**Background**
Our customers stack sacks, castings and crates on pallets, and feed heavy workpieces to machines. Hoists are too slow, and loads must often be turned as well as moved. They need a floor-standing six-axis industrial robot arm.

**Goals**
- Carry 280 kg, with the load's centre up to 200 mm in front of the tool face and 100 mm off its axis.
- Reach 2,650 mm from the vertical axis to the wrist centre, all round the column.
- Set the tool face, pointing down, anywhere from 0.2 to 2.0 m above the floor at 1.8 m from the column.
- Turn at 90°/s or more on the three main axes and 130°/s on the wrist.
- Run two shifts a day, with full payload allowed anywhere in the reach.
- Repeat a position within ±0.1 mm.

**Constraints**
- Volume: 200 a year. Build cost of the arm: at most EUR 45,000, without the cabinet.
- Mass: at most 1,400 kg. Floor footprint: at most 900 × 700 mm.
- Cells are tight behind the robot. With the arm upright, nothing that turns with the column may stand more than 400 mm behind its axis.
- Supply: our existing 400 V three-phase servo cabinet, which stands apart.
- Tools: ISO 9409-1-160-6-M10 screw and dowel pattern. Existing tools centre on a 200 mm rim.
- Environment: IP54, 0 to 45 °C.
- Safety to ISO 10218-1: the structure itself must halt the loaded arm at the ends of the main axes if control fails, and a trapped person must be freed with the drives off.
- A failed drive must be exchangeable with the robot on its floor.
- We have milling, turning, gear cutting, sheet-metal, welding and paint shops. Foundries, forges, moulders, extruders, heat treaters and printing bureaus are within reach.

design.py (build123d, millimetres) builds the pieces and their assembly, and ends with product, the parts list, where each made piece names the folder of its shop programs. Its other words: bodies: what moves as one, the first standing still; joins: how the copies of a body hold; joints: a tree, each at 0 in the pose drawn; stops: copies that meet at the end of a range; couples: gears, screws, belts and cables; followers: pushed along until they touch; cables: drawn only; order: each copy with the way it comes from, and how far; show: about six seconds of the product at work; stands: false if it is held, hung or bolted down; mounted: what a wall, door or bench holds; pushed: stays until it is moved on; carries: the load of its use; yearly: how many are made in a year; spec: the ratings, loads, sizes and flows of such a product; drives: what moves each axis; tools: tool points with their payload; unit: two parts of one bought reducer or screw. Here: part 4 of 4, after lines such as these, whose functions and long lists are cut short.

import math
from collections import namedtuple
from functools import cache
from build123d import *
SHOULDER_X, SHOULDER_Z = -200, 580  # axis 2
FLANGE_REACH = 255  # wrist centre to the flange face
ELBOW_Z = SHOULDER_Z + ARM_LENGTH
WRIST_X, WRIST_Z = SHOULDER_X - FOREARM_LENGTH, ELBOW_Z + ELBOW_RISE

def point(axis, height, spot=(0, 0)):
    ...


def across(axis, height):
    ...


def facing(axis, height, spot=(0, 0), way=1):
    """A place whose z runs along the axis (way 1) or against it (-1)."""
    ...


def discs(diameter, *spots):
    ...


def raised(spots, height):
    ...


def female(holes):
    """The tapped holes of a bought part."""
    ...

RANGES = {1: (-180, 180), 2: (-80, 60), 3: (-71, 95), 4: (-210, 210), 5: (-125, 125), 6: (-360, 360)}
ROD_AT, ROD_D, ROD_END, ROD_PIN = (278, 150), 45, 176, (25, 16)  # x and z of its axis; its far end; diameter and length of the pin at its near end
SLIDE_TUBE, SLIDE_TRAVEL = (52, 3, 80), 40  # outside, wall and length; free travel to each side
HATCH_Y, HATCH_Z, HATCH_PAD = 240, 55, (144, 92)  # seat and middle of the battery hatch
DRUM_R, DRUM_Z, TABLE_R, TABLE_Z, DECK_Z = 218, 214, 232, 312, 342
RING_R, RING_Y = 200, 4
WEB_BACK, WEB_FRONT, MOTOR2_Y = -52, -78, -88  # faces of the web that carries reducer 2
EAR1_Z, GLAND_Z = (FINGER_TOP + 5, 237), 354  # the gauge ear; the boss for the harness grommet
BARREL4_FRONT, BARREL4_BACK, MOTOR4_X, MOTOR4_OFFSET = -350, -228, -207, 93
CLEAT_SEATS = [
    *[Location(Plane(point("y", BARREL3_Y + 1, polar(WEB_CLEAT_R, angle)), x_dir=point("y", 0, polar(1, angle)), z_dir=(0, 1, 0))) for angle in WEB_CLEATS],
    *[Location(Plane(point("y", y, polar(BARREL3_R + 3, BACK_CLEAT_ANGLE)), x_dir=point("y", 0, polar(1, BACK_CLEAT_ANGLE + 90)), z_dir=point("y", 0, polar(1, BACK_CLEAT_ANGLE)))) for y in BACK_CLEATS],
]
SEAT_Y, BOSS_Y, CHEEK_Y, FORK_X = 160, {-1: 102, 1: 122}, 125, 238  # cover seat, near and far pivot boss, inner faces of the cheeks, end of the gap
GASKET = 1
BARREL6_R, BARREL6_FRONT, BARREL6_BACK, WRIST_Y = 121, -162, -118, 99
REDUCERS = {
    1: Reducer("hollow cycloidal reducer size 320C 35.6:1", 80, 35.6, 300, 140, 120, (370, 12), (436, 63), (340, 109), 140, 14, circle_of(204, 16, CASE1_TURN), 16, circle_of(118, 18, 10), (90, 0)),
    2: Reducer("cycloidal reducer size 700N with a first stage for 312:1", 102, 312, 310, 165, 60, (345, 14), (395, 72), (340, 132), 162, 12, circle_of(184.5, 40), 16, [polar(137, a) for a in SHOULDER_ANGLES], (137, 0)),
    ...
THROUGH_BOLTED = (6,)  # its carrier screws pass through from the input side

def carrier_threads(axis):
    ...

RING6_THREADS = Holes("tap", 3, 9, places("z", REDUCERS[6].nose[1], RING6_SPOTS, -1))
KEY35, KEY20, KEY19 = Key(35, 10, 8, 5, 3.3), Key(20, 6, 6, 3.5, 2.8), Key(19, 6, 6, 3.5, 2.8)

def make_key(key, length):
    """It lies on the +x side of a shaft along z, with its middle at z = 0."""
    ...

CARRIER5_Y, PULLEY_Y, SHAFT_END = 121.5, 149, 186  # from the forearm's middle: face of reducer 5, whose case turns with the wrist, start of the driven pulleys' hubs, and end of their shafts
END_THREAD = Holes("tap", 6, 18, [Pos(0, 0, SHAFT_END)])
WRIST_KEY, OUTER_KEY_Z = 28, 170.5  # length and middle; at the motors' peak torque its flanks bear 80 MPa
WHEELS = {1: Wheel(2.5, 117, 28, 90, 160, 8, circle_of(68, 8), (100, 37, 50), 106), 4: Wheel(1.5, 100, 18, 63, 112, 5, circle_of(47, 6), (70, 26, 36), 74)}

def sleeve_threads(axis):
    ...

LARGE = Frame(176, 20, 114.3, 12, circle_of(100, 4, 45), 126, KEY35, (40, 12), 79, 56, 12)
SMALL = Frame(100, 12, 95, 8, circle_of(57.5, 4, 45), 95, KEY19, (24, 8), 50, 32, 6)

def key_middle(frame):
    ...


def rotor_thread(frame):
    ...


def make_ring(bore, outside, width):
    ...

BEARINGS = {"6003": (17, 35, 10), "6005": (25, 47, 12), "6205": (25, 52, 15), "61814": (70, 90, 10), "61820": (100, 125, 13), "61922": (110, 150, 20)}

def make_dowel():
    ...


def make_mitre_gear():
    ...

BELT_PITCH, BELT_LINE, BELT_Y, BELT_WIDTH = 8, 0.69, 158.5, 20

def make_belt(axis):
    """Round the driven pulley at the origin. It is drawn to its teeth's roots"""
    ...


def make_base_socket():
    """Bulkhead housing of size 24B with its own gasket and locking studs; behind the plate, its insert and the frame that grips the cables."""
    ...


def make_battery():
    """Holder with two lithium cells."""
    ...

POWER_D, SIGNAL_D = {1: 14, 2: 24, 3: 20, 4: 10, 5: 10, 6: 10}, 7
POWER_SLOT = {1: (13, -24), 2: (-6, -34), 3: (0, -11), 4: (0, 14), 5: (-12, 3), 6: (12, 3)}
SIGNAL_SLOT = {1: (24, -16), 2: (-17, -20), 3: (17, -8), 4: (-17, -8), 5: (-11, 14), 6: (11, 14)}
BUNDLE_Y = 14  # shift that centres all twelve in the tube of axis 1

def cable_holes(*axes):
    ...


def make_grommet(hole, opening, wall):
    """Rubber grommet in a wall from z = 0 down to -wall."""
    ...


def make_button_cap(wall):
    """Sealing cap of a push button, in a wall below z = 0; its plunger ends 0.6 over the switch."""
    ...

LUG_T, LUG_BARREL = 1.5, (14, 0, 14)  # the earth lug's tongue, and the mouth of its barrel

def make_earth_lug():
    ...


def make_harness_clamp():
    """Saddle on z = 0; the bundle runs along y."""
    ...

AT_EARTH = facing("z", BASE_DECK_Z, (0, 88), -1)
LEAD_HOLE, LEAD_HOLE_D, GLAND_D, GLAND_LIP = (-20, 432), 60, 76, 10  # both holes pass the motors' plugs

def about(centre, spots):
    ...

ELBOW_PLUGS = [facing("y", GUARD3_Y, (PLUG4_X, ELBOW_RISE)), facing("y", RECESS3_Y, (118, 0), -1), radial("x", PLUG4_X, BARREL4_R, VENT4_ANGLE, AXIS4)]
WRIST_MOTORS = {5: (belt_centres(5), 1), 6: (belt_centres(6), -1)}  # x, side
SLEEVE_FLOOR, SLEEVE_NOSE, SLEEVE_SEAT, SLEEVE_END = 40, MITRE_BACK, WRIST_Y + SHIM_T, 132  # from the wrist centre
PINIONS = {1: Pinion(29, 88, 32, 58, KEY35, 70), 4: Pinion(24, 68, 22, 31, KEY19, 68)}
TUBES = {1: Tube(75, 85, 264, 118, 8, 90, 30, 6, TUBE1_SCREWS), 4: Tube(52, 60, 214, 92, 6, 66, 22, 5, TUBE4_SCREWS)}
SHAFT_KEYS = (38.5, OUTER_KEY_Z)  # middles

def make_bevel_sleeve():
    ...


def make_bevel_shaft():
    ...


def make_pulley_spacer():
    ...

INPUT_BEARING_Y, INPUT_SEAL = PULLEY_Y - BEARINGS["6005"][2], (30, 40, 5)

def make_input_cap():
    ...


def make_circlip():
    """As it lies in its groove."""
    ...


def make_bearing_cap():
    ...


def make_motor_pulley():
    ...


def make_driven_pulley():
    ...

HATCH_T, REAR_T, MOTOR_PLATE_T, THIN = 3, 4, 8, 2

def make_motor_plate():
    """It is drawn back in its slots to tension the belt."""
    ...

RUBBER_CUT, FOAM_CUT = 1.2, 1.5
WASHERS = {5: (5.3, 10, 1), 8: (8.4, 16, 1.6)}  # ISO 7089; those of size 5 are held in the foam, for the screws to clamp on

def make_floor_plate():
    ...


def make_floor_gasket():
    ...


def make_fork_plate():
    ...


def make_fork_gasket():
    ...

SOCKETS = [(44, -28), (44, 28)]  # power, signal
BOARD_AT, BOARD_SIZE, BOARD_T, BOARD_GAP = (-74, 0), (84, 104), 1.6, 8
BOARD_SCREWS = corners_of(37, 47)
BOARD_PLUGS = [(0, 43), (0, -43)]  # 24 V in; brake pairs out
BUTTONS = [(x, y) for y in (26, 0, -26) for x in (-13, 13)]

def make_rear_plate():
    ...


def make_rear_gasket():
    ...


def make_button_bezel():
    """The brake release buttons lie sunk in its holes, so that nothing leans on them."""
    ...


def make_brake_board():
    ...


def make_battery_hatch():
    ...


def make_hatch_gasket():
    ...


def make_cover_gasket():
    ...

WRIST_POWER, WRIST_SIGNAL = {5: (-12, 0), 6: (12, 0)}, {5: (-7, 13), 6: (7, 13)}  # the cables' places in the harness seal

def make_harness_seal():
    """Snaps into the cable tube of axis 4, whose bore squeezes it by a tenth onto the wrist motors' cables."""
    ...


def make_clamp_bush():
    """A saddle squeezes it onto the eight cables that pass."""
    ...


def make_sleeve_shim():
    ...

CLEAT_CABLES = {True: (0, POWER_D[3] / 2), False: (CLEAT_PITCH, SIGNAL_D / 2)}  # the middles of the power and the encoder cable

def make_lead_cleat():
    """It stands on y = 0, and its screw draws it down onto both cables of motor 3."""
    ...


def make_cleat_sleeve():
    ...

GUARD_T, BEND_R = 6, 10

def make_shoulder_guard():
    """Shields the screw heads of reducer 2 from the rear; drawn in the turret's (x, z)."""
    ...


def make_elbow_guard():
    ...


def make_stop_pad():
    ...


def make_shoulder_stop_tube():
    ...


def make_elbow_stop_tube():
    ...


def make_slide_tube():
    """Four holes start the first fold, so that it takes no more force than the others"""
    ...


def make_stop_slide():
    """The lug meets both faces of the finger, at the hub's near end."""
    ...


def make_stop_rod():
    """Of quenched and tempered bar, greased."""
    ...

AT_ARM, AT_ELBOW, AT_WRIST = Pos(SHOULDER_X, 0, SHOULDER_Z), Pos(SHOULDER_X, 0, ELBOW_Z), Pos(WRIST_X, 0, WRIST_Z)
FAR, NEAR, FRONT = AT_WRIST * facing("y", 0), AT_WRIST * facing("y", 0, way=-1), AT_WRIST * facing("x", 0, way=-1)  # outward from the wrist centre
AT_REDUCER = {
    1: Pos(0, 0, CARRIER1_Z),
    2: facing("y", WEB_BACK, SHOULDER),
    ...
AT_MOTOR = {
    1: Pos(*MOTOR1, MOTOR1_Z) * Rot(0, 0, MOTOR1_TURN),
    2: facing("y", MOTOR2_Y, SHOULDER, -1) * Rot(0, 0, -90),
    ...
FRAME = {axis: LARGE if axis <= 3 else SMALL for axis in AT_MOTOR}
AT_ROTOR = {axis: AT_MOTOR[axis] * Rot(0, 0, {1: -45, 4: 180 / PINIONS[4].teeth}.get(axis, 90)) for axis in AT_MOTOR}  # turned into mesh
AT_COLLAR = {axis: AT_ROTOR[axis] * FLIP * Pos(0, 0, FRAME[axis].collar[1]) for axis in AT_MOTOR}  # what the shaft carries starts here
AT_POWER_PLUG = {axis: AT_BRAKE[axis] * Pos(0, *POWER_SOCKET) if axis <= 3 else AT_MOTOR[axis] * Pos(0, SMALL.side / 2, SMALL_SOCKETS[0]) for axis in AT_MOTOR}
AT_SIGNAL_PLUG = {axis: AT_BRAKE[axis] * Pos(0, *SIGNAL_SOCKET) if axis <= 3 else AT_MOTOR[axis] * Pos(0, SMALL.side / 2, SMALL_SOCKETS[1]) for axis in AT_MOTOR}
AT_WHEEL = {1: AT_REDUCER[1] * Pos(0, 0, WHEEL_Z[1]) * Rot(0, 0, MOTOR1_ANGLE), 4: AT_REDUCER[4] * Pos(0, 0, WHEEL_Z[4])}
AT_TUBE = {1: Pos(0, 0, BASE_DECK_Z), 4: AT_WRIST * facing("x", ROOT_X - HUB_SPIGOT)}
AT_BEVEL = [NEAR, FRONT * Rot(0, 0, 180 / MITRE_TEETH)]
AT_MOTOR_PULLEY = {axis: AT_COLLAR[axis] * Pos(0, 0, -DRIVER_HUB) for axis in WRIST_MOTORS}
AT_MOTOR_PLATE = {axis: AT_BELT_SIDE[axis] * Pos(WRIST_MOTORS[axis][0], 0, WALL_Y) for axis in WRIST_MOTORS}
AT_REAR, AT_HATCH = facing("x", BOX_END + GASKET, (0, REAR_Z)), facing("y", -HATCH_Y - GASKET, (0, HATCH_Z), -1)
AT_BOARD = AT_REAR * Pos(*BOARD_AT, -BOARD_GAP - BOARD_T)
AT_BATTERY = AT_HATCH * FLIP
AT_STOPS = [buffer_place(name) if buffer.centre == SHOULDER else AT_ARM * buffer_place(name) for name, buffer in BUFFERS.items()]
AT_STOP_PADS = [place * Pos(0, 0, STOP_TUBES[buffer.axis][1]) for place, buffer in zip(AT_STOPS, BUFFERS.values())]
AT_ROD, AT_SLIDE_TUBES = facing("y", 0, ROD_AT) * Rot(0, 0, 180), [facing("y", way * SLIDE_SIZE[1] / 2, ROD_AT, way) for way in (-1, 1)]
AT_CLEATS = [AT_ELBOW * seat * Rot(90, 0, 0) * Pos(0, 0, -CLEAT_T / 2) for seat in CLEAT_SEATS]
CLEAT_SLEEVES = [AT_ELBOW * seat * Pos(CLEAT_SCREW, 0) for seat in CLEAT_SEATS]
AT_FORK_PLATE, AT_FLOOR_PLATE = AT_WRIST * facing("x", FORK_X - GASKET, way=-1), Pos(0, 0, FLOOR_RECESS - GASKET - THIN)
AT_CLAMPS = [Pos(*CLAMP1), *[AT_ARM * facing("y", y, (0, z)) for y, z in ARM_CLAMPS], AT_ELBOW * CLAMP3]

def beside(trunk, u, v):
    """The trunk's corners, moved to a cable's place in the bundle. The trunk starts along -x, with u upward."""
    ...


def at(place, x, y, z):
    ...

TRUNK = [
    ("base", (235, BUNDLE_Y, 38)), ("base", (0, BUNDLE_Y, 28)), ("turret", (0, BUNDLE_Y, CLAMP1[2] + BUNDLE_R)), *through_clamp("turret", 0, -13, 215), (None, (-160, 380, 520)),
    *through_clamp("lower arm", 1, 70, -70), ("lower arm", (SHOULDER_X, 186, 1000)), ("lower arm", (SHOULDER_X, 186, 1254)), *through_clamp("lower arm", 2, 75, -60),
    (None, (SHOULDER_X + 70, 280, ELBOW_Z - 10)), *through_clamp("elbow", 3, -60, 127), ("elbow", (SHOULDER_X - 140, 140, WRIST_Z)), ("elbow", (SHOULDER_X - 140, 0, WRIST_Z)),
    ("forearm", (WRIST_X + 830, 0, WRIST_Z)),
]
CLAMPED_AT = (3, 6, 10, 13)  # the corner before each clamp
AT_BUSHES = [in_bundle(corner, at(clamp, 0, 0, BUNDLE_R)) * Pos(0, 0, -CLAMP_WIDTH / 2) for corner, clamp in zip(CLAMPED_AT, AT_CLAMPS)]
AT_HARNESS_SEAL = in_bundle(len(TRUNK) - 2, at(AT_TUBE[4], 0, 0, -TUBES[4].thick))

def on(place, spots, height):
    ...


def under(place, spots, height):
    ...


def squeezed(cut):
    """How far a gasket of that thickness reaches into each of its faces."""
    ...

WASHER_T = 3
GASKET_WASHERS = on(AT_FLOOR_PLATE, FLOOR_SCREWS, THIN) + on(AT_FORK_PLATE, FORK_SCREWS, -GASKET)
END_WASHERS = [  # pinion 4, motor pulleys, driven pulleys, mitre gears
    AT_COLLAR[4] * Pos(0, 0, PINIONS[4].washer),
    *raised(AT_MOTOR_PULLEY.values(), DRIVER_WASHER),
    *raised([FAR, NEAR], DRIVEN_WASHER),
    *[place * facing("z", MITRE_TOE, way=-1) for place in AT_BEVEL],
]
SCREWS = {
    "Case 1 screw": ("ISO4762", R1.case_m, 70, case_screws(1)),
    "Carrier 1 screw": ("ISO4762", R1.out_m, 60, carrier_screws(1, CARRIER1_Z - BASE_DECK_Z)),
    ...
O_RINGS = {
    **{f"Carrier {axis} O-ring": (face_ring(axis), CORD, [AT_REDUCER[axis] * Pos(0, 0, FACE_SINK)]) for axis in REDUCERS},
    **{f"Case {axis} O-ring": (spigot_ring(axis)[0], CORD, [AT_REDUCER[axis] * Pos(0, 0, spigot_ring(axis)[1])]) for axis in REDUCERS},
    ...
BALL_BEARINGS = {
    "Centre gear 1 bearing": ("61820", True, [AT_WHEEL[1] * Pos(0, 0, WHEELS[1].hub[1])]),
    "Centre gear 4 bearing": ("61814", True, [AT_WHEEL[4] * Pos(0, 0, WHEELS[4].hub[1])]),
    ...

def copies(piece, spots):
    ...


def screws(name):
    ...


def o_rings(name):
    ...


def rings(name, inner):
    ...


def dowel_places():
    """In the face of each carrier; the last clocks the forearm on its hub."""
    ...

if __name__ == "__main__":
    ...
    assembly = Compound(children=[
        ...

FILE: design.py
        *copies(make_ring(*WASHERS[5]), GASKET_WASHERS),  # Gasket washer
        *copies(make_bevel_sleeve(), [NEAR, FRONT]),  # Bevel sleeve
        *copies(make_sleeve_shim(), raised([NEAR, FRONT], WRIST_Y)),  # Sleeve shim
        *copies(make_bevel_shaft(), AT_BEVEL),  # Bevel shaft
        *copies(make_mitre_gear(), AT_BEVEL),  # Mitre gear
        NEAR * make_pulley_spacer(),  # Pulley spacer-1
        FAR * make_input_cap(),  # Input cap-1
        FAR * Pos(0, 0, PULLEY_Y) * make_circlip(),  # Input circlip-1
        NEAR * make_bearing_cap(),  # Bearing cap-1
        *copies(make_motor_plate(), AT_MOTOR_PLATE.values()),  # Motor plate
        *copies(make_motor_pulley(), AT_MOTOR_PULLEY.values()),  # Motor pulley
        *copies(make_driven_pulley(), [FAR, NEAR]),  # Driven pulley
        FAR * Pos(0, 0, BELT_Y) * make_belt(5),  # Axis 5 belt-1
        NEAR * Pos(0, 0, BELT_Y) * make_belt(6),  # Axis 6 belt-1
        *copies(make_key(KEY35, LARGE.key_length), raised([AT_ROTOR[n] for n in (1, 2, 3)], key_middle(LARGE))),  # Large key
        *copies(make_key(KEY19, SMALL.key_length), raised([AT_ROTOR[n] for n in (4, 5, 6)], key_middle(SMALL))),  # Motor key
        *copies(make_key(KEY20, WRIST_KEY), raised([FAR, *AT_BEVEL], OUTER_KEY_Z)),  # Pulley key
        *copies(make_key(KEY20, WRIST_KEY), raised(AT_BEVEL, SHAFT_KEYS[0])),  # Mitre key
        *copies(make_ring(6.4, 24, WASHER_T), END_WASHERS),  # End washer
        AT_COLLAR[1] * Pos(0, 0, PINIONS[1].washer) * make_ring(13, 44, 5),  # Pinion washer-1
        *copies(make_dowel(), dowel_places()),  # Dowel
        *copies(make_stop_pad(), AT_STOP_PADS),  # Stop pad
        *copies(make_shoulder_stop_tube(), AT_STOPS[:2]),  # Shoulder stop tube
        *copies(make_elbow_stop_tube(), AT_STOPS[2:]),  # Elbow stop tube
        AT_ROD * make_stop_rod(),  # Stop rod-1
        Location() * make_stop_slide(),  # Stop slide-1
        *copies(make_slide_tube(), AT_SLIDE_TUBES),  # Slide tube
        Location(across("y", RING_Y + GUARD_T)) * make_shoulder_guard(),  # Shoulder guard-1
        AT_ELBOW * make_elbow_guard(),  # Elbow guard-1
        *copies(make_cover_gasket(), raised([NEAR, FAR], SEAT_Y - squeezed(FOAM_CUT))),  # Cover gasket
        AT_FORK_PLATE * make_fork_plate(),  # Fork plate-1
        AT_FORK_PLATE * Pos(0, 0, -GASKET - squeezed(FOAM_CUT)) * make_fork_gasket(),  # Fork gasket-1
        *copies(make_harness_clamp(), AT_CLAMPS),  # Harness clamp
        *copies(make_clamp_bush(), AT_BUSHES),  # Clamp bush
        *copies(make_lead_cleat(), AT_CLEATS),  # Lead cleat
        *copies(make_cleat_sleeve(), CLEAT_SLEEVES),  # Cleat sleeve
        facing("y", WEB_FRONT, LEAD_HOLE, -1) * make_grommet(LEAD_HOLE_D, discs(50), WEB_BACK - WEB_FRONT),  # Lead grommet-1
        Pos(0, 0, GLAND_Z) * make_grommet(GLAND_D + 1, Pos(0, BUNDLE_Y) * cable_holes(*AT_MOTOR), GLAND_LIP),  # Tube grommet-1
        AT_TUBE[1] * facing("z", -TUBES[1].thick, way=-1) * make_grommet(TUBES[1].bore, discs(70), 8),  # Mouth grommet-1
        AT_HARNESS_SEAL * make_harness_seal(),  # Harness seal-1
        AT_FLOOR_PLATE * make_floor_plate(),  # Floor plate-1
        AT_FLOOR_PLATE * Pos(0, 0, THIN - squeezed(FOAM_CUT)) * make_floor_gasket(),  # Floor gasket-1
        AT_EARTH * make_earth_lug(),  # Earth lug-1
        AT_REAR * make_rear_plate(),  # Rear plate-1
        AT_REAR * Pos(0, 0, -GASKET - squeezed(RUBBER_CUT)) * make_rear_gasket(),  # Rear gasket-1
        AT_REAR * Pos(*SOCKETS[0], REAR_T) * make_base_socket(),  # Power socket-1
        AT_REAR * Pos(*SOCKETS[1], REAR_T) * make_base_socket(),  # Signal socket-1
        AT_REAR * Pos(*BOARD_AT, REAR_T) * make_button_bezel(),  # Button bezel-1
        *copies(make_button_cap(REAR_T), on(AT_REAR, about(BOARD_AT, BUTTONS), REAR_T)),  # Button cap
        AT_BOARD * make_brake_board(),  # Brake board-1
        *copies(make_ring(3, 4.2, BOARD_GAP + REAR_T), under(AT_REAR, about(BOARD_AT, BOARD_SCREWS), REAR_T)),  # Standoff
        AT_HATCH * make_battery_hatch(),  # Battery hatch-1
        AT_HATCH * Pos(0, 0, -GASKET - squeezed(RUBBER_CUT)) * make_hatch_gasket(),  # Hatch gasket-1
        AT_BATTERY * make_battery(),  # Encoder battery-1
        *rings("Centre gear 1 bearing", True),  # Centre gear 1 bearing inner ring
        *rings("Centre gear 1 bearing", False),  # Centre gear 1 bearing outer ring
        *rings("Centre gear 4 bearing", True),  # Centre gear 4 bearing inner ring
        *rings("Centre gear 4 bearing", False),  # Centre gear 4 bearing outer ring
        *rings("Input bearing", True),  # Input bearing inner ring
        *rings("Input bearing", False),  # Input bearing outer ring
        *rings("Tail bearing", True),  # Tail bearing inner ring
        *rings("Tail bearing", False),  # Tail bearing outer ring
        *rings("Support bearing", True),  # Support bearing inner ring
        *rings("Support bearing", False),  # Support bearing outer ring
        *rings("Pulley bearing", True),  # Pulley bearing inner ring
        *rings("Pulley bearing", False),  # Pulley bearing outer ring
        *rings("Bevel bearing", True),  # Bevel bearing inner ring
        *rings("Bevel bearing", False),  # Bevel bearing outer ring
        *o_rings("Carrier 1 O-ring"),  # Carrier 1 O-ring
        *o_rings("Carrier 2 O-ring"),  # Carrier 2 O-ring
        *o_rings("Carrier 3 O-ring"),  # Carrier 3 O-ring

        *o_rings("Carrier 4 O-ring"),  # Carrier 4 O-ring
        *o_rings("Carrier 5 O-ring"),  # Carrier 5 O-ring
        *o_rings("Carrier 6 O-ring"),  # Carrier 6 O-ring
        *o_rings("Case 1 O-ring"),  # Case 1 O-ring
        *o_rings("Case 2 O-ring"),  # Case 2 O-ring
        *o_rings("Case 3 O-ring"),  # Case 3 O-ring
        *o_rings("Case 4 O-ring"),  # Case 4 O-ring
        *o_rings("Case 5 O-ring"),  # Case 5 O-ring
        *o_rings("Case 6 O-ring"),  # Case 6 O-ring
        *o_rings("Tube 1 O-ring"),  # Tube 1 O-ring
        *o_rings("Tube 4 O-ring"),  # Tube 4 O-ring
        *o_rings("Outlet 5 O-ring"),  # Outlet 5 O-ring
        *o_rings("Motor O-ring"),  # Motor O-ring
        *o_rings("Motor 4 O-ring"),  # Motor 4 O-ring
        *o_rings("Sleeve O-ring"),  # Sleeve O-ring
        *screws("Case 1 screw"),  # Case 1 screw
        *screws("Carrier 1 screw"),  # Carrier 1 screw
        *screws("Case 2 screw"),  # Case 2 screw
        *screws("Carrier 2 screw"),  # Carrier 2 screw
        *screws("Case 3 screw"),  # Case 3 screw
        *screws("Carrier 3 screw"),  # Carrier 3 screw
        *screws("Case 4 screw"),  # Case 4 screw
        *screws("Carrier 4 screw"),  # Carrier 4 screw
        *screws("Hub screw"),  # Hub screw
        *screws("Case 5 screw"),  # Case 5 screw
        *screws("Carrier 5 screw"),  # Carrier 5 screw
        *screws("Input cap screw"),  # Input cap screw
        *screws("Case 6 screw"),  # Case 6 screw
        *screws("Carrier 6 screw"),  # Carrier 6 screw
        *screws("Large motor screw"),  # Large motor screw
        *screws("Motor 4 screw"),  # Motor 4 screw
        *screws("Wrist motor screw"),  # Wrist motor screw
        *screws("Motor plate screw"),  # Motor plate screw
        *screws("Centre gear 1 screw"),  # Centre gear 1 screw
        *screws("Centre gear 4 screw"),  # Centre gear 4 screw
        *screws("Tube 1 screw"),  # Tube 1 screw
        *screws("Tube 4 screw"),  # Tube 4 screw
        *screws("Pinion 1 screw"),  # Pinion 1 screw
        *screws("Input gear screw"),  # Input gear screw
        *screws("Pinion 4 screw"),  # Pinion 4 screw
        *screws("End screw"),  # End screw
        *screws("Input gear 6 screw"),  # Input gear 6 screw
        *screws("Sleeve screw"),  # Sleeve screw
        *screws("Bearing cap screw"),  # Bearing cap screw
        *screws("Wrist ring screw"),  # Wrist ring screw
        *screws("Cover screw"),  # Cover screw
        *screws("Shoulder stop screw"),  # Shoulder stop screw
        *screws("Elbow stop screw"),  # Elbow stop screw
        *screws("Stop rod screw"),  # Stop rod screw
        *screws("Cleat screw"),  # Cleat screw
        *screws("Guard screw"),  # Guard screw
        *screws("Clamp screw"),  # Clamp screw
        *screws("Fork plate screw"),  # Fork plate screw
        *screws("Floor plate screw"),  # Floor plate screw
        *screws("Rear plate screw"),  # Rear plate screw
        *screws("Hatch screw"),  # Hatch screw
        *screws("Socket screw"),  # Socket screw
        *screws("Bezel screw"),  # Bezel screw
        *screws("Board screw"),  # Board screw
        *screws("Battery screw"),  # Battery screw
        *screws("Earth screw"),  # Earth screw
        *screws("Grease plug"),  # Grease plug
        *screws("Base plug"),  # Base plug
        *screws("Wrist plug"),  # Wrist plug
    ])


# ---------------------------------------------------------------- harness
# Rails, all from the cabinet, whose two-channel stop circuit opens the drives' contactors and the brake supply:
#   drive 1: 3 x 400 V, 21 A rated, 63 A peak; power socket -> cable 4 x 4 + 2 x 0.75 mm2 (14 across) -> power plug of the motor
#   drive 2: 3 x 400 V, 40 A rated, 47 A lifting the stretched load, 65 A peak; power socket -> cable 4 x 16 + 2 x 0.75 mm2 (24 across) -> power plug of the motor
#   drive 3: 3 x 400 V, set to 36 A, 65 A peak; power socket -> cable 4 x 10 + 2 x 0.75 mm2 (20 across) -> power plug of the motor
#   drives 4 to 6: 3 x 400 V, 9.5 A rated, 28.5 A peak; power socket -> cable 4 x 1.5 + 2 x 0.5 mm2 (10 across) -> power plug of each motor
#   brakes: 24 V, 1 A on axis 1, 1.2 A on 2 and 3, 0.5 A on 4 to 6; one output of the cabinet each, on the pair in the power cable; each coil falls against a 33 V suppressor on the brake board
#   brake release: the board's buttons feed the same pairs through its 6.3 A fuse, from a 24 V service supply that is dead unless the cabinet's key stands at "release" and the drives are off
#   encoders and winding thermistors: 5 V, 0.15 A each; signal socket -> 4 twisted pairs (7 across) -> encoder plug of each motor
#   encoder back-up: 3.6 V, 0.2 mA from the fused battery -> signal socket
#   earth: power socket -> 16 mm2 lead -> earth screw in the base; the fourth core of each power cable earths its motor, and the link that this is bolted to
# The cores are insulated for 90 C. In the bundle of six power cables, at 45 C, they bear 52 A on axis 2, 39 on axis 3, 22 on axis 1 and 12 on the others.
# The harness is made and tested as one, with its plugs and socket inserts on. It is drawn in through the base's rear window, and every way passes its plugs.
# The cables are rated for 360 degrees of twist a metre. Axis 1 twists them by 270, between the sockets' grips and the turret's grommet, and axis 4 by 320, between the last clamp and the harness seal.
def cable(diameter, *corners):
    """Through (body, point) corners, each rounded to three and a half diameters."""
    spots = [Vector(spot) for _, spot in corners]
    ways = [(b - a).normalized() for a, b in zip(spots, spots[1:])]
    through = [(corners[0][0], spots[0], ways[0])]
    for (body, _), spot, before, after in zip(corners[1:], spots[1:], ways, ways[1:]):
        reach = 3.5 * diameter * math.tan(math.radians(before.get_angle(after)) / 2)
        if body:
            through += [(body, spot - before * reach, before), (body, spot + after * reach, after)] if reach > 1 else [(body, spot, after)]
    through.append((corners[-1][0], spots[-1], ways[-1]))
    return {"d": diameter, "finish": "black rubber", "through": [[body, [round(v, 1) for v in spot], [round(v, 3) for v in way]] for body, spot, way in through]}


LEAVES_AT = {3: CLAMPED_AT[3] + 1, 4: len(TRUNK) - 2, 5: len(TRUNK), 6: len(TRUNK)}  # corners of the trunk that each motor's cables follow
SOCKET_BACK, PIN_Y = REAR_T - 22, {2: 12, 1: 31, 3: 48, 5: 63, 6: 73, 4: 83}  # where the cables enter the sockets
CLEAT_RUNS = [(-128, 22), (-22, 126), (-56,), (66,)]  # the corners before and after each cleat


def through_cleats(power):
    u, v = CLEAT_CABLES[power]
    return [at(AT_ELBOW * seat, u, along, v) for seat, run in zip(CLEAT_SEATS, CLEAT_RUNS) for along in run]


def branch(axis, power, last):
    """From the trunk's corner "last" to the motor's plug."""
    plug = (AT_POWER_PLUG if power else AT_SIGNAL_PLUG)[axis]
    x, y, z = last
    if axis == 1:
        corners = [(x, y, 404), at(plug, 0, 22, -74), at(plug, 0, 22, -16)] if power else [(x, y, 382), at(plug, -60, 7, -148), at(plug, -60, 7, 0), at(plug, -15, 7, 0)]
    elif axis == 2:
        corners = [(x, y, LEAD_HOLE[1] + 12), at(plug, 130, 52, -85), at(plug, 14, 22, -9)] if power else [(x, y, LEAD_HOLE[1]), (LEAD_HOLE[0] - 15, WEB_BACK, LEAD_HOLE[1]), at(plug, 145, 66, -170), at(plug, 50, 7, -20), at(plug, 15, 7, 0)]
    elif axis == 3:
        corners = [last + AT_CLAMPS[3].y_axis.direction * 158, *through_cleats(power)]
        corners += [at(plug, 104, -40, -78), at(plug, 52, 20, -54), at(plug, 12, 20, -12)] if power else [at(plug, 120, -25, -100), at(plug, 60, 5, -30), at(plug, 15, 7, -6)]
    elif axis == 4:
        corners = [(x, 105, z), at(plug, 85, -40, 35), at(plug, 58, 11, 28), at(plug, 15, 11, 0)]
    elif axis == 5:
        corners = [(WRIST_X + 770, y, z), (WRIST_X + 650, at(plug, 0, 0, 0).Y, WRIST_Z + 70), (at(plug, 0, 11, 0).X, at(plug, 0, 0, 0).Y, WRIST_Z + 70), at(plug, 0, 11, 0) + Vector(0, 0, 15)]
    else:
        corners = [(WRIST_X + 760, y, z), at(plug, 0, 70, 0), at(plug, 0, 21, 0)]
    return [({1: "turret", 2: "turret", 3: "elbow", 4: "elbow"}.get(axis, "forearm"), spot) for spot in corners]


def motor_cable(axis, power):
    slot = (POWER_SLOT if power else SIGNAL_SLOT)[axis]
    trunk = beside(TRUNK, *slot)[: LEAVES_AT[axis]] if axis > 2 else beside([*TRUNK[:2], ("turret", (0, BUNDLE_Y, GLAND_Z))], *slot)
    if axis in WRIST_MOTORS:
        trunk[-1:] = [("forearm", at(AT_HARNESS_SEAL, *(WRIST_POWER if power else WRIST_SIGNAL)[axis], z)) for z in (-20, 30)]
    pin = at(AT_REAR, PIN_Y[axis], SOCKETS[not power][1], SOCKET_BACK)
    fan = [("base", pin), ("base", pin - Vector(25, 0, 0)), ("base", trunk[0][1] + Vector(25, 0, 0))]
    return cable(POWER_D[axis] if power else SIGNAL_D, *fan, *trunk[1:], *branch(axis, power, trunk[-1][1]))


CABLES = [
    *[motor_cable(axis, power) for axis in AT_MOTOR for power in (True, False)],
    cable(5, *[("base", spot) for spot in (at(AT_BOARD, *BOARD_PLUGS[0], 0), at(AT_BOARD, *BOARD_PLUGS[0], -50), at(AT_REAR, -5, 38, -60), at(AT_REAR, -5, 38, SOCKET_BACK))]),
    cable(7, *[("base", spot) for spot in (at(AT_BOARD, *BOARD_PLUGS[1], 0), at(AT_BOARD, *BOARD_PLUGS[1], -55), at(AT_REAR, -4, -39, -65), at(AT_REAR, -4, -39, SOCKET_BACK))]),
    cable(4, *[("base", spot) for spot in (at(AT_BATTERY, 30, 0, 12), (30, -160, HATCH_Z), (200, -50, HATCH_Z), (280, -45, HATCH_Z), at(AT_REAR, -5, 20, -70), at(AT_REAR, -5, 20, SOCKET_BACK))]),
    cable(8, *[("base", spot) for spot in (at(AT_EARTH, *LUG_BARREL), at(AT_EARTH, 14, 0, 44), at(AT_EARTH, 250, 0, 44), at(AT_REAR, 92, SOCKETS[0][1], -70), at(AT_REAR, 92, SOCKETS[0][1], SOCKET_BACK))]),
]


# ---------------------------------------------------------------- the product
def made(name, material, finish):
    return {name: {"folder": name.lower().replace(" ", "_"), "material": material, "finish": finish}}


def bought(name, sold_as, finish, kg=None, threads=None, **more):
    return {name: {"bought": sold_as, "finish": finish, **({"grams": round(1000 * kg)} if kg else {}), **({"threads": female(threads)} if threads else {}), **more}}


def each(name, first=1, last=None):
    """Copies of a screw, or a run of copies of any piece."""
    return [f"{name}-{k}" for k in range(first, (last or len(SCREWS[name][3])) + 1)]


def one(*names):
    return [f"{name}-1" for name in names]


def motor_parts(axis):
    return one(f"Motor {axis} stator", f"Motor {axis} brake", f"Motor {axis} encoder")


def plugs(axis):
    return [f"Power plug-{axis}", f"Encoder plug-{axis}"] if axis <= 3 else [f"Small power plug-{axis - 3}", f"Small encoder plug-{axis - 3}"]


def bearing(name, k=1):
    return [f"{name} inner ring-{k}", f"{name} outer ring-{k}"]


WHITE, BLACK, IRON, ALUMINIUM, GEAR_STEEL, SHEET = "#e9ebf2 paint", "#141517 paint", "ductile iron", "aluminium A356", "case-hardening steel 16MnCr5", "mild steel S235"
MOTORS = {  # name, kg
    1: ("AC servo motor 400 V 5.5 kW 35 Nm, 90 Nm peak, to 3000 rpm, with 24 V brake of 50 Nm, hollow-shaft absolute encoder and 14 mm hexagon socket in the rear shaft end", 30),
    **dict.fromkeys((2, 3), ("AC servo motor 400 V 7.5 kW 48 Nm, 144 Nm peak, to 6000 rpm, with 24 V brake of 90 Nm, hollow-shaft absolute encoder and 14 mm hexagon socket in the rear shaft end", 38)),
    **dict.fromkeys((4, 5, 6), ("AC servo motor 400 V 3 kW 9.55 Nm, 28.6 Nm peak, to 6000 rpm, with 24 V brake of 12 Nm and absolute encoder", 9.5)),
}
INPUTS = {1: ("sun sleeve", 5, sleeve_threads(1)), 2: ("input gear", 2.1, None), 3: ("input gear", 2, None), 4: ("sun sleeve", 2.3, sleeve_threads(4)), 5: ("input shaft", 0.6, END_THREAD), 6: ("input gear", 0.3, None)}
PIECES = {
    **made("Base", IRON, BLACK), **made("Turret", IRON, WHITE), **made("Lower arm", IRON, WHITE), **made("Elbow housing", IRON, WHITE), **made("Forearm", ALUMINIUM, WHITE),
    **made("Wrist housing", IRON, BLACK), **made("Near cover", ALUMINIUM, WHITE), **made("Far cover", ALUMINIUM, WHITE), **made("Forearm hub", IRON, WHITE),
    **made("Tool flange", "alloy steel 42CrMo4", "nickel"), **made("Wrist ring", "stainless steel 304", "stainless steel"),
    **{k: v for axis in (1, 4) for k, v in {**made(f"Centre gear {axis}", GEAR_STEEL, "steel"), **made(f"Pinion {axis}", GEAR_STEEL, "steel"), **made(f"Cable tube {axis}", "steel C45", "blackened steel")}.items()},
    **made("Bevel sleeve", "steel C45", "blackened steel"), **made("Bevel shaft", "alloy steel 42CrMo4", "blackened steel"), **made("Pulley spacer", "steel C45", "blackened steel"),
    **made("Input cap", "steel C45", "blackened steel"), **made("Bearing cap", "steel C45", "blackened steel"),
    **made("Motor pulley", "steel C45", "blackened steel"), **made("Driven pulley", "steel C45", "blackened steel"), **made("Motor plate", SHEET, "zinc steel"),
    **made("Floor plate", SHEET, BLACK), **made("Fork plate", SHEET, WHITE), **made("Rear plate", SHEET, "zinc steel"), **made("Button bezel", SHEET, BLACK), **made("Battery hatch", SHEET, "#2a2c30 paint"),
    **made("Shoulder guard", "structural steel S355", BLACK), **made("Elbow guard", "structural steel S355", BLACK), **made("Brake board", "FR4", "green"),
    **made("Rear gasket", "rubber NBR", "black rubber"), **made("Hatch gasket", "rubber NBR", "black rubber"), **made("Cover gasket", "foam", "#d8dae0 rubber"),
    **made("Stop slide", "alloy steel 42CrMo4", "blackened steel"), **made("Stop rod", "alloy steel 42CrMo4", "blackened steel"), **made("Clamp bush", "rubber NBR", "black rubber"),
    **made("Lead cleat", "acetal (POM)", "black plastic"), **made("Floor gasket", "foam", "black rubber"), **made("Fork gasket", "foam", "#d8dae0 rubber"),
    **made("Slide tube", "structural steel S355", "blackened steel"), **made("Sleeve shim", "stainless steel 304", "stainless steel"),
    **made("Stop pad", "structural steel S355", WHITE), **made("Shoulder stop tube", "structural steel S355", WHITE), **made("Elbow stop tube", "structural steel S355", WHITE),
    **bought("Mitre gear", "ground mitre gear m2.5 z24 bore 20", "steel", material=GEAR_STEEL),
    **bought("Axis 5 belt", "toothed belt HTD 960-8M-20", "black rubber", 0.11, material="rubber CR"), **bought("Axis 6 belt", "toothed belt HTD 1280-8M-20", "black rubber", 0.14, material="rubber CR"),
    **bought("Large key", "parallel key DIN 6885 A 10x8x56", "steel"), **bought("Motor key", "parallel key DIN 6885 A 6x6x32", "steel"),
    **bought("Pulley key", "parallel key DIN 6885 A 6x6x28", "steel"), **bought("Mitre key", "parallel key DIN 6885 A 6x6x28", "steel"),
    **bought("End washer", "shaft end washer 6.4x24x3", "zinc steel"), **bought("Pinion washer", "shaft end washer 13x44x5", "zinc steel"), **bought("Dowel", "diamond locating pin with shoulder, head 12x14, shank 10x12 p6, hardened", "steel"),
    **bought("Motor plate washer", "ISO7089 M8", "zinc steel"), **bought("Gasket washer", "ISO7089 M5", "zinc steel"), **bought("Cleat sleeve", "knurled compression limiter 6.6x9x12 with collar 12x1", "zinc steel"),
    **bought("Input circlip", "circlip for a bore DIN 472 47x1.75", "blackened steel", material="spring steel", flexible=True),
    **bought("Axis 5 seal", "radial shaft seal 30x40x5", "brown rubber", material="rubber FKM"), **bought("Axis 6 seal", "radial shaft seal 32x45x7", "brown rubber", material="rubber FKM"),
    **bought("Axis 1 seal", "radial shaft seal 85x110x12", "brown rubber", material="rubber FKM"), **bought("Axis 4 seal", "radial shaft seal 60x80x8", "brown rubber", material="rubber FKM"),
    **bought("Harness seal", "slit cable entry grommet 52, IP65, pierced for four cables", "black rubber", material="rubber NBR"), **bought("Lead grommet", "slit cable grommet 60, bore 50", "#d8dae0 rubber", material="rubber NBR"),
    **bought("Harness clamp", "saddle clamp 48", "zinc steel"), **bought("Tube grommet", "slit cable entry grommet 76, IP65, pierced for twelve cables", "black rubber", material="rubber NBR"),
    **bought("Ratchet cap", "rubber hole plug 24, IP65", "black rubber", material="rubber NBR"),
    **bought("Mouth grommet", "cable grommet 75, bore 70", "black rubber", material="rubber NBR"), **bought("Button cap", "sealing cap for a push button, hole 12", "black rubber", material="silicone"),
    **bought("Power plug", "keyed angled motor plug M40 630 V 70 A", BLACK, 0.2), **bought("Encoder plug", "keyed encoder plug 10-pole 30 V", BLACK, 0.04),
    **bought("Small power plug", "keyed motor plug 6-pole 630 V 30 A", BLACK, 0.05), **bought("Small encoder plug", "keyed encoder plug 9-pole 30 V", BLACK, 0.05),
    **bought("Earth lug", "angled ring cable lug 16 mm2 M6", "tin", material="copper"),
    **bought("Power socket", "heavy-duty socket 24B, modular insert 690 V 70 A, with cable grip frame", "grey paint", 0.45), **bought("Signal socket", "heavy-duty socket 24B, 64 poles 250 V 10 A, with cable grip frame", "grey paint", 0.4),
    **bought("Encoder battery", "battery pack 3.6 V, two ER18505 primary cells in a holder with fuse", "black plastic", 0.09), **bought("Standoff", "STANDOFF M3x12", "zinc steel"),
}
for n, unit in REDUCERS.items():
    kind, kg, thread = INPUTS[n]
    share = {2: 0.3, 5: 0.45, 6: 0.42}.get(n, 0.36)
    PIECES |= bought(f"Reducer {n} case", unit.name, {1: WHITE, 2: WHITE, 5: BLACK, 6: BLACK}.get(n, "steel"), share * (unit.kg - kg), RING6_THREADS if n == 6 else None, material="steel C45")
    PIECES |= bought(f"Reducer {n} carrier", unit.name, BLACK if n == 6 else "steel", (1 - share) * (unit.kg - kg), None if n in THROUGH_BOLTED else carrier_threads(n), material="steel C45")
    PIECES |= bought(f"Reducer {n} {kind}", unit.name, "steel", kg, thread, material=GEAR_STEEL)
    for part, share, finish in (("stator", 0.56, BLACK), ("rotor", 0.24, "steel"), ("brake", 0.17, BLACK), ("encoder", 0.03, BLACK)):
        PIECES |= bought(f"Motor {n} {part}", MOTORS[n][0], finish, share * MOTORS[n][1], rotor_thread(FRAME[n]) if part == "rotor" else None)
PAINTED = ("Case 1 screw", "Case 2 screw", "Carrier 2 screw", "Carrier 3 screw", "Cover screw", "Grease plug", "Shoulder stop screw", "Elbow stop screw")
for name, (standard, thread, length, _) in SCREWS.items():
    PIECES |= bought(name, f"{standard} M{thread}x{length}", WHITE if name in PAINTED else "stainless steel" if name == "Wrist ring screw" else "blackened steel")
for name, (bore, cord, _) in O_RINGS.items():
    PIECES |= bought(name, f"ORING {bore:g}x{cord:g}", "black rubber", material="rubber NBR")
for name, (number, sealed, _) in BALL_BEARINGS.items():
    sold_as = "ball bearing {}-2RS {}x{}x{}".format(number, *BEARINGS[number]) if sealed else f"BEARING {number}"
    PIECES |= {**bought(f"{name} inner ring", sold_as, "steel"), **bought(f"{name} outer ring", sold_as, "steel")}


def case_of(n):
    return [*one(f"Reducer {n} case", f"Case {n} O-ring"), *each(f"Case {n} screw")]


def carrier_of(n):
    return [*one(f"Reducer {n} carrier", f"Carrier {n} O-ring"), *each(f"Carrier {n} screw"), f"Dowel-{n}"]


CARTRIDGE_BEARINGS = {1: (bearing("Bevel bearing", 1), bearing("Pulley bearing")), 2: (bearing("Bevel bearing", 2), bearing("Bevel bearing", 3))}


def bevel_of(k):
    return [f"Bevel shaft-{k}", f"Mitre gear-{k}", f"Mitre key-{k}", f"Pulley key-{k + 1}", f"End washer-{k + 5}", f"End screw-{k + 4}", *[inner for inner, _ in CARTRIDGE_BEARINGS[k]]]


def buffer_of(k):
    """Tube, pad and screw."""
    joint, copy = "Shoulder" if k <= 2 else "Elbow", (k - 1) % 2 + 1
    return [f"{joint} stop tube-{copy}", f"Stop pad-{k}", f"{joint} stop screw-{copy}"]


BODIES = {
    "base": one("Base"),
    "stop slide": ["Stop slide-1", *each("Slide tube", 1, 2)],
    "turret": [*one("Turret", "Axis 1 seal", "Centre gear 1 bearing outer ring", "Shoulder guard", "Lead grommet", "Tube grommet", "Harness clamp", "Clamp bush"), *buffer_of(1), *buffer_of(2),
               *each("Grease plug", 1, 3), *each("Clamp screw", 1, 2), *case_of(1), *carrier_of(2), *motor_parts(1), *motor_parts(2),
               *plugs(1), *plugs(2), *each("Large motor screw", 1, 8), *each("Motor O-ring", 1, 2), *each("Ratchet cap", 1, 2), *each("Guard screw", 1, 2)],
    "lower arm": ["Lower arm-1", *case_of(2), *carrier_of(3), *buffer_of(3), *buffer_of(4), *each("Grease plug", 4, 6), *each("Harness clamp", 2, 3), *each("Clamp bush", 2, 3), *each("Clamp screw", 3, 6)],
    "elbow": [*one("Elbow housing", "Axis 4 seal", "Centre gear 4 bearing outer ring", "Elbow guard"), *case_of(3), *case_of(4), *motor_parts(3), *motor_parts(4), *plugs(3), *plugs(4),
              *each("Large motor screw", 9), *each("Motor 4 screw"), "Motor O-ring-3", "Ratchet cap-3", "Motor 4 O-ring-1", *each("Guard screw", 3), *each("Grease plug", 7, 9), "Harness clamp-4", "Clamp bush-4", *each("Clamp screw", 7),
              *each("Lead cleat", 1, 4), *each("Cleat sleeve", 1, 4), *each("Cleat screw")],
    "forearm": [*one("Forearm", "Forearm hub", "Cable tube 4", "Tube 4 O-ring", "Harness seal", "Near cover", "Far cover", "Input cap", "Bearing cap", "Input bearing outer ring", "Support bearing outer ring", "Axis 5 belt", "Axis 6 belt", "Fork plate"),
                *one("Fork gasket", "Axis 5 seal", "Input circlip", "Outlet 5 O-ring", "Tail bearing outer ring"), *each("Input cap screw"), "Wrist plug-3", "Grease plug-10", *each("Hub screw"), *each("Motor plate washer", 1, 8), *each("Gasket washer", 9, 12),
                *carrier_of(4), *carrier_of(5), *motor_parts(5), *motor_parts(6), *plugs(5), *plugs(6), "Dowel-7", *each("Motor plate", 1, 2), *each("Cover gasket", 1, 2),
                *each("Tube 4 screw"), *each("Wrist motor screw"), *each("Motor plate screw"), *each("Bearing cap screw"), *each("Cover screw"), *each("Fork plate screw")],
    "wrist": [*one("Wrist housing", "Wrist ring", "Support bearing inner ring", "Pulley bearing outer ring", "Sleeve O-ring", "Axis 6 seal"), *case_of(5), *case_of(6), *each("Bevel sleeve", 1, 2), *each("Sleeve shim", 1, 2),
              *each("Bevel bearing outer ring", 1, 3), *each("Sleeve screw"), *each("Wrist ring screw"), *each("Wrist plug", 1, 2)],
    "flange": ["Tool flange-1", "Wrist plug-4", *carrier_of(6)],
    "rotor 1": one("Motor 1 rotor", "Large key", "Pinion 1", "Pinion washer", "Pinion 1 screw"),
    "rotor 2": [*one("Motor 2 rotor", "Reducer 2 input gear", "Input gear screw"), "Large key-2"],
    "rotor 3": [*one("Motor 3 rotor", "Reducer 3 input gear"), "Input gear screw-2", "Large key-3"],
    "rotor 4": one("Motor 4 rotor", "Motor key", "Pinion 4", "End washer", "Pinion 4 screw"),
    **{f"rotor {n}": [f"Motor {n} rotor-1", f"Motor key-{n - 3}", f"Motor pulley-{n - 4}", f"End washer-{n - 3}", f"End screw-{n - 4}"] for n in (5, 6)},
    **{f"centre gear {n}": [*one(f"Centre gear {n}", f"Reducer {n} sun sleeve", f"Centre gear {n} bearing inner ring"), *each(f"Centre gear {n} screw")] for n in (1, 4)},
    "input 5": [*one("Reducer 5 input shaft", "Input bearing inner ring", "Tail bearing inner ring", "Driven pulley", "Pulley key"), "End washer-4", "End screw-3"],
    "side bevel": [*bevel_of(1), "Pulley spacer-1", "Driven pulley-2", "End washer-5", "End screw-4"],
    "front bevel": [*bevel_of(2), *one("Reducer 6 input gear", "Input gear 6 screw")],
}
X, Y, Z = [1, 0, 0], [0, 1, 0], [0, 0, 1]
XN, YN, ZN = [-1, 0, 0], [0, -1, 0], [0, 0, -1]
WRIST = [WRIST_X, 0, WRIST_Z]


def hinge(name, parent, child, spot, axis, limits=None):
    return {"name": name, "type": "hinge", "on": parent, "moves": child, "at": list(spot), "axis": axis, **({"range": list(limits)} if limits else {})}


def spinner(name, parent, place):
    return hinge(name, parent, name, [round(v, 3) for v in place.position], [round(v) for v in place.z_axis.direction])


def put(names, way=None, travel=None):
    return {"put": [names] if isinstance(names, str) else names, **({"from": way, "travel": travel} if way else {})}


def group(name, way, travel, *steps):
    """Built aside, then put in as one."""
    return [{"group": name, "steps": list(steps)}, put(f"@{name}", way, travel)]


def outward(place, x=0, z=1):
    return [round(v, 5) for v in at(place, x, 0, z) - place.position]


def stretched(ring):
    """An O-ring is stretched over its spigot into the groove; "opened" is the nearest word"""
    return {"put": one(ring), "in_place": "opened"}


def reducer_steps(n, *inner):
    way = outward(AT_REDUCER[n])
    back = [-v for v in way]
    return [put(one(f"Reducer {n} case", f"Reducer {n} carrier", *inner)), put(f"Carrier {n} O-ring-1", back, 40), stretched(f"Case {n} O-ring")]


def motor_steps(n, key):
    cap = [put(f"Ratchet cap-{n}", outward(AT_MOTOR[n]), 20)] if n <= 3 else []
    return [put([*motor_parts(n), f"Motor {n} rotor-1"]), *cap, put(key, outward(AT_ROTOR[n], 1, 0), 20)]


def bevel_steps(k):
    way, side = outward(AT_BEVEL[k - 1]), outward(AT_BEVEL[k - 1], 1, 0)
    back = [-v for v in way]
    return [put(f"Bevel sleeve-{k}"), put(CARTRIDGE_BEARINGS[k][0], back, 40), put(f"Bevel shaft-{k}", way, 180), *([put("Axis 6 seal-1", way, 70)] if k == 1 else []), put(CARTRIDGE_BEARINGS[k][1], way, 60),
            put(f"Mitre key-{k}", side, 20), put(f"Mitre gear-{k}", back, 30), put(f"End washer-{k + 5}", back, 20), put(f"End screw-{k + 4}", back, 30),
            put(f"Sleeve shim-{k}", back, 110), *([stretched("Sleeve O-ring")] if k == 1 else [])]


def belt_steps(n, way):
    back, k = [-v for v in way], n - 4
    return [*group(f"drive {n}", way, 260, *motor_steps(n, f"Motor key-{k + 1}"), put(f"Motor plate-{k}", way, 60), put(each("Wrist motor screw", 4 * k - 3, 4 * k), back, 200),
                   put(f"Motor pulley-{k}", way, 60), put(f"End washer-{k + 1}", way, 20), put(f"End screw-{k}", way, 40), put(plugs(n), X, 20)),
            put(each("Motor plate washer", 4 * k - 3, 4 * k), way, 60), put(each("Motor plate screw", 4 * k - 3, 4 * k), way, 60), put(f"Axis {n} belt-1", way, 40), put(f"Driven pulley-{k}", way, 40), put(f"End washer-{k + 3}", way, 20), put(f"End screw-{k + 2}", way, 40)]


def buffer_steps(k):
    (tube, pad, screw), way = buffer_of(k), outward(AT_STOPS[k - 1])
    return [*group(f"buffer {k}", Y if k != 3 else YN, 60, put(tube), put(pad, way, 20)), put(screw, way, 120)]


def cleat_steps(k):
    way = outward(CLEAT_SEATS[k - 1])
    return [*group(f"cleat {k}", way, 30, put(f"Lead cleat-{k}"), put(f"Cleat sleeve-{k}", way, 30)), put(f"Cleat screw-{k}", way, 30)]


def clamp_steps(k):
    way = outward(AT_CLAMPS[k - 1])
    return [put(f"Clamp bush-{k}", way, 20), put(f"Harness clamp-{k}", way, 60), put(each("Clamp screw", 2 * k - 1, 2 * k), way, 40)]


def cover_steps(name, k, way):
    top, bottom = each("Cover screw", 8 * k - 7, 8 * k)[::2], each("Cover screw", 8 * k - 7, 8 * k)[1::2]
    return [put(f"Cover gasket-{k}", way, 40), put(f"{name}-1", way, 60), put(top, Z, 40), put(bottom, ZN, 40)]


ORDER = [
    *group("axis 1", None, None,
           put("Turret-1"), put("Axis 1 seal-1", ZN, 130),
           *group("reducer 1", ZN, 140, *reducer_steps(1, "Reducer 1 sun sleeve"), put("Centre gear 1-1", Z, 30), put(each("Centre gear 1 screw"), Z, 60), put(bearing("Centre gear 1 bearing"), Z, 30)),
           put(each("Case 1 screw"), ZN, 80),
           *group("base", ZN, 100, put("Base-1"), put("Dowel-1", Z, 80), put("Base plug-1", Y, 80),
                  *group("stop slide", Z, 100, put("Stop slide-1"), put("Slide tube-1", YN, 20), put("Slide tube-2", Y, 20)), put("Stop rod-1", Y, 400), put("Stop rod screw-1", Z, 60)),
           put(each("Carrier 1 screw"), ZN, 140),
           *group("tube 1", ZN, 360, put("Cable tube 1-1"), stretched("Tube 1 O-ring")), put(each("Tube 1 screw"), ZN, 90), put("Mouth grommet-1", ZN, 90),
           put("Earth lug-1", ZN, 90), put("Earth screw-1", ZN, 90),
           put("Floor gasket-1", ZN, 20), put(each("Gasket washer", 1, 8), ZN, 20), put("Floor plate-1", ZN, 20), put(each("Floor plate screw"), ZN, 30)),
    *group("drive 1", Z, 450, *motor_steps(1, "Large key-1"), put("Motor O-ring-1", ZN, 90), put("Pinion 1-1", ZN, 80), put("Pinion washer-1", ZN, 30), put("Pinion 1 screw-1", ZN, 60)),
    put(each("Large motor screw", 1, 4), Z, 220), put("Dowel-2", Y, 80), put("Shoulder guard-1", Y, 30), put(each("Guard screw", 1, 2), Y, 30),
    *buffer_steps(1), *buffer_steps(2), put("Grease plug-3", YN, 200),
    *group("lower arm", Y, 300, put("Lower arm-1"), *group("reducer 2", YN, 60, *reducer_steps(2)), put(each("Case 2 screw"), YN, 100), put("Dowel-3", YN, 30), *buffer_steps(3), *buffer_steps(4)),
    put(each("Carrier 2 screw"), YN, 200),
    *group("drive 2", YN, 360, *motor_steps(2, "Large key-2"), put("Motor O-ring-2", Y, 90), put("Reducer 2 input gear-1", Y, 80), put("Input gear screw-1", Y, 150)),
    put(each("Large motor screw", 5, 8), YN, 260),
    *group("elbow", YN, 200, put("Elbow housing-1"), *group("reducer 3", Y, 140, *reducer_steps(3)), put(each("Case 3 screw"), Y, 100),
           put("Axis 4 seal-1", XN, 130),
           *group("reducer 4", XN, 130, *reducer_steps(4, "Reducer 4 sun sleeve"), put("Centre gear 4-1", X, 30), put(each("Centre gear 4 screw"), X, 50), put(bearing("Centre gear 4 bearing"), X, 30)),
           put(each("Case 4 screw"), XN, 70)),
    put(each("Carrier 3 screw"), Y, 180),
    *group("drive 3", YN, 260, *motor_steps(3, "Large key-3"), put("Motor O-ring-3", Y, 90), put("Reducer 3 input gear-1", Y, 80), put("Input gear screw-2", Y, 150)),
    put(each("Large motor screw", 9), YN, 260),
    *group("drive 4", X, 110, *motor_steps(4, "Motor key-1"), put("Motor 4 O-ring-1", XN, 60), put("Pinion 4-1", XN, 60), put("End washer-1", XN, 20), put("Pinion 4 screw-1", XN, 60)),
    put(each("Motor 4 screw"), X, 200),
    *group("forearm", XN, 240, put("Forearm-1"),
           *group("hub", X, 40, put("Forearm hub-1"), put("Dowel-4", X, 80), put("Dowel-7", XN, 30), put("Grease plug-10", ZN, 30),
                  *group("tube 4", XN, 240, put("Cable tube 4-1"), stretched("Tube 4 O-ring")), put(each("Tube 4 screw"), XN, 30)),
           put(each("Hub screw"), X, 110)),
    put(each("Carrier 4 screw"), XN, 1020),
    put("Fork gasket-1", XN, 360), put(each("Gasket washer", 9, 12), XN, 360), put("Fork plate-1", XN, 360), put(each("Fork plate screw"), XN, 370),
    *group("wrist", XN, 260, put("Wrist housing-1"),
           *group("front cartridge", XN, 160, *bevel_steps(2), put("Pulley key-3", outward(AT_BEVEL[1], 1, 0), 20), put("Reducer 6 input gear-1", XN, 60), put("Input gear 6 screw-1", XN, 70)), put(each("Sleeve screw", 7), XN, 130),
           *group("reducer 6", XN, 100, *reducer_steps(6), put("Dowel-6", XN, 40), put("Tool flange-1", XN, 40), put(each("Carrier 6 screw"), X, 100)),
           put(each("Case 6 screw"), XN, 110), put("Wrist ring-1", XN, 50), put(each("Wrist ring screw"), XN, 50), put(each("Wrist plug", 1, 2), X, 60), put("Wrist plug-4", XN, 40),
           *group("reducer 5", Y, 130, *reducer_steps(5), put("Outlet 5 O-ring-1", Y, 40)), put(each("Case 5 screw"), Y, 60)),
    *group("input shaft", Y, 130, put("Reducer 5 input shaft-1"), put(bearing("Tail bearing"), YN, 20)),
    *group("input cap", Y, 80, put("Input cap-1"), put("Dowel-5", YN, 30)), put(each("Carrier 5 screw"), Y, 70), put(each("Input cap screw"), Y, 50),
    put("Wrist plug-3", Y, 40), put("Axis 5 seal-1", Y, 40), put(bearing("Input bearing"), Y, 40), put("Input circlip-1", Y, 40), put("Pulley key-1", X, 20),
    *group("side cartridge", YN, 170, *bevel_steps(1)), put(each("Sleeve screw", 1, 6), YN, 90),
    put(bearing("Support bearing"), YN, 70), put("Bearing cap-1", YN, 50), put(each("Bearing cap screw"), YN, 40), put("Pulley spacer-1", YN, 60), put("Pulley key-2", X, 20),
    # The harness is drawn in here, through open ways, and its plugs go on. Only then do grommets, clamps and cleats close round it; clamp 4 does so while its guard is still loose.
    *[put(plugs(n), [round(v, 5) for v in AT_MOTOR[n].y_axis.direction], 15) for n in (1, 2, 3, 4)],
    *belt_steps(5, Y), *belt_steps(6, YN),
    put("Tube grommet-1", Z, 20), put("Lead grommet-1", YN, 40), {"put": ["Harness seal-1"], "path": [[-190, 0, 0], [0, 220, 0]]},
    *[step for k in range(1, 5) for step in cleat_steps(k)],
    *clamp_steps(1), *clamp_steps(2), *clamp_steps(3), *group("elbow guard", Y, 120, put("Elbow guard-1"), *clamp_steps(4)), put(each("Guard screw", 3), Y, 170),
    put("Grease plug-1", Z, 30), put("Grease plug-2", Y, 30), put(each("Grease plug", 4, 6), Y, 130), *[put(f"Grease plug-{k}", outward(spot), 30) for k, spot in enumerate(ELBOW_PLUGS, 7)],
    *cover_steps("Near cover", 1, YN), *cover_steps("Far cover", 2, Y),
    put("Rear gasket-1", X, 20),
    *group("rear plate", X, 60, put("Rear plate-1"), put(each("Standoff", 1, 4), X, 20), put("Brake board-1", XN, 20), put(each("Board screw"), XN, 20),
           put(one("Power socket", "Signal socket"), X, 40), put(each("Socket screw"), X, 40), put(each("Button cap", 1, 6), X, 20), put("Button bezel-1", X, 20), put(each("Bezel screw"), X, 20)),
    put(each("Rear plate screw"), X, 30), put("Hatch gasket-1", YN, 60),
    *group("hatch", YN, 80, put("Battery hatch-1"), put("Encoder battery-1", Y, 20), put(each("Battery screw"), Y, 30)), put(each("Hatch screw"), YN, 30),
]
PAYLOAD = 280

product = {
    "name": "Six-axis industrial robot, 280 kg payload, 2650 mm reach",
    "yearly": 200,
    "pieces": PIECES,
    "bodies": BODIES,
    "joins": [
        ["Axis 1 seal-1", "Turret-1", "press"], ["Axis 4 seal-1", "Elbow housing-1", "press"], ["Axis 5 seal-1", "Input cap-1", "press"], ["Axis 6 seal-1", "Bevel sleeve-1", "press"],
        ["Lead grommet-1", "Turret-1", "snap"], ["Tube grommet-1", "Turret-1", "snap"],
        *[[f"Ratchet cap-{k}", f"Motor {k} encoder-1", "snap"] for k in range(1, 4)],
        ["Mouth grommet-1", "Cable tube 1-1", "press"], ["Harness seal-1", "Cable tube 4-1", "snap"],
        *[[*buffer_of(k)[:2], "weld"] for k in range(1, 5)], *[[name, "Stop slide-1", "weld"] for name in each("Slide tube", 1, 2)],
        *[[name, "Floor gasket-1" if k < 8 else "Fork gasket-1", "press"] for k, name in enumerate(each("Gasket washer", 1, 12))],
        *[[name, "Rear plate-1", "press"] for name in each("Standoff", 1, 4)], *[[name, "Rear plate-1", "snap"] for name in each("Button cap", 1, 6)],
        *[[f"Dowel-{k}", f"{name}-1", "press"] for k, name in enumerate(("Base", "Turret", "Lower arm", "Forearm hub", "Input cap", "Tool flange", "Forearm hub"), 1)],
        ["Centre gear 1 bearing inner ring-1", "Centre gear 1-1", "press"], ["Centre gear 4 bearing inner ring-1", "Centre gear 4-1", "press"], ["Tail bearing inner ring-1", "Reducer 5 input shaft-1", "press"],
        ["Input bearing outer ring-1", "Input cap-1", "press"], ["Input circlip-1", "Input cap-1", "snap"], ["Support bearing inner ring-1", "Bevel sleeve-1", "press"],
        *[[f"Clamp bush-{k}", f"Harness clamp-{k}", "clamp"] for k in range(1, 5)], *[[f"Cleat sleeve-{k}", f"Lead cleat-{k}", "press"] for k in range(1, 5)],
        *[[outer, f"Bevel sleeve-{k}", "press"] for k, pair in CARTRIDGE_BEARINGS.items() for _, outer in pair],
    ],

    # The controller limits all six ranges; the slide and the buffers stand just beyond both ends of axes 1 to 3.
    "joints": [
        hinge("axis 1", "base", "turret", (0, 0, DRUM_Z), Z, RANGES[1]),
        hinge("axis 2", "turret", "lower arm", (SHOULDER_X, 0, SHOULDER_Z), Y, RANGES[2]),
        hinge("axis 3", "lower arm", "elbow", (SHOULDER_X, 0, ELBOW_Z), Y, RANGES[3]),
        hinge("axis 4", "elbow", "forearm", (SHOULDER_X + BARREL4_FRONT, 0, WRIST_Z), XN, RANGES[4]),
        hinge("axis 5", "forearm", "wrist", WRIST, Y, RANGES[5]),
        hinge("axis 6", "wrist", "flange", (WRIST_X + BARREL6_FRONT, 0, WRIST_Z), XN, RANGES[6]),
        *[spinner(f"rotor {n}", parent, AT_MOTOR[n]) for n, parent in zip(AT_MOTOR, ("turret", "turret", "elbow", "elbow", "forearm", "forearm"))],
        spinner("centre gear 1", "turret", AT_WHEEL[1]), spinner("centre gear 4", "elbow", AT_WHEEL[4]), spinner("input 5", "forearm", FAR * Pos(0, 0, INPUT_BEARING_Y)),
        spinner("side bevel", "wrist", NEAR * Pos(0, 0, SLEEVE_SEAT)), spinner("front bevel", "wrist", FRONT * Pos(0, 0, SLEEVE_SEAT)),
        {"name": "stop slide", "type": "slide", "on": "base", "moves": "stop slide", "at": list(point("y", 0, ROD_AT)), "axis": Y, "range": [-SLIDE_TRAVEL, SLIDE_TRAVEL]},
    ],
    "stops": [{"joint": "stop slide", "at": way * SLIDE_TRAVEL, "between": [f"Slide tube-{k}", "Base-1"]} for k, way in ((1, -1), (2, 1))],
    "followers": [{"joint": "stop slide", "between": one("Stop slide", "Turret"), "pushed": True}],
    # The ratio of reducer 5 is that with its carrier turning. Here its case turns, against the input and by one turn less.
    "couples": [
        *[{"follows": follower, "drive": f"axis {n}", "ratio": way * (REDUCERS[n].ratio - (1 if n == 5 else 0)), "between": one(f"Reducer {n} {INPUTS[n][0]}", f"Reducer {n} {'case' if n in (2, 5) else 'carrier'}"), "unit": True}
          for n, follower, way in ((1, "centre gear 1", -1), (2, "rotor 2", 1), (3, "rotor 3", 1), (4, "centre gear 4", -1), (5, "input 5", -1), (6, "front bevel", 1))],
        *[{"follows": f"rotor {n}", "drive": f"centre gear {n}", "ratio": -WHEELS[n].teeth / PINIONS[n].teeth, "between": one(f"Pinion {n}", f"Centre gear {n}")} for n in (1, 4)],
        {"follows": "side bevel", "drive": "front bevel", "ratio": -1, "between": ["Mitre gear-1", "Mitre gear-2"]},
        {"follows": "rotor 5", "drive": "input 5", "between": ["Motor pulley-1", "Driven pulley-1"], "belt": "Axis 5 belt-1"},
        {"follows": "rotor 6", "drive": "side bevel", "between": ["Motor pulley-2", "Driven pulley-2"], "belt": "Axis 6 belt-1"},
    ],
    # Torques: the motor's times ratio and efficiency (0.85 straight, 0.8 behind gears or a belt, 0.77 on axis 6), or the reducer's own limit where that is lower.
    # There is no balancer. Stretched out with the full payload, axis 2 holds 15000 Nm and axis 3 6500: 48 and 34 Nm at motors of 48, before the reducers' friction helps, and about half their brakes' torque.
    # Their reducers, the largest that the housings take, then work between the rating for 15 rpm and the limit for starting and stopping; the controller slows both axes as the load grows.
    # The wrist's motors hold the payload with its centre 240 beyond the flange. The main bearing of reducer 4 then takes 5200 of its 10000 Nm, or 9000 while axis 3 gives its peak.
    # Axis 5 then holds 1435 Nm, a sixth over its reducer's rating and under half its limit; it keeps within the rating with the centre up to 160 beyond the flange.
    "drives": [
        {"joint": f"axis {n}", "by": one(f"Motor {n} stator", f"Motor {n} rotor"), "rated": rated, "peak": peak, "speed": speed, "brake": True, **({"with": "axis 5"} if n == 6 else {})}
        for n, rated, peak, speed in ((1, 3100, 7800, 120), (2, 7000, 17500, 110), (3, 4900, 12200, 115), (4, 1430, 4290, 190), (5, 1225, 3060, 150), (6, 890, 2680, 220))
    ],
    "tools": [{"on": "Tool flange-1", "at": [WRIST_X - FLANGE_REACH, 0, WRIST_Z], "payload_kg": PAYLOAD}],
    "cables": CABLES,
    "order": ORDER,
    "show": [
        {"move": {"axis 1": 45, "axis 2": -45, "axis 3": -5, "axis 5": -40, "axis 6": 45}, "seconds": 1.3},
        {"move": {"axis 2": -10, "axis 3": 10, "axis 5": -90}, "seconds": 0.9},
        {"move": {"axis 1": -70, "axis 4": 90, "axis 6": -180}, "seconds": 1.6},
        {"move": {"axis 2": -55, "axis 3": 30, "axis 4": 0, "axis 5": -65}, "seconds": 1.2},
        {"move": {"axis 1": 0, "axis 2": 25, "axis 3": -25, "axis 5": 60, "axis 6": 180}, "seconds": 1.8},
        {"move": {"axis 2": 0, "axis 3": 0, "axis 5": 0, "axis 6": 0}, "seconds": 1},
    ],
    "stands": False,
    "mounted": ["Base-1"],
    "carries": [{"on": ["Tool flange-1"], "newtons": round(9.81 * PAYLOAD)}],
    "spec": {"grams": 1240000, "volts": 400, "ip": 54, "mates": [["Tool flange-1", "PCD 160"]]},
}
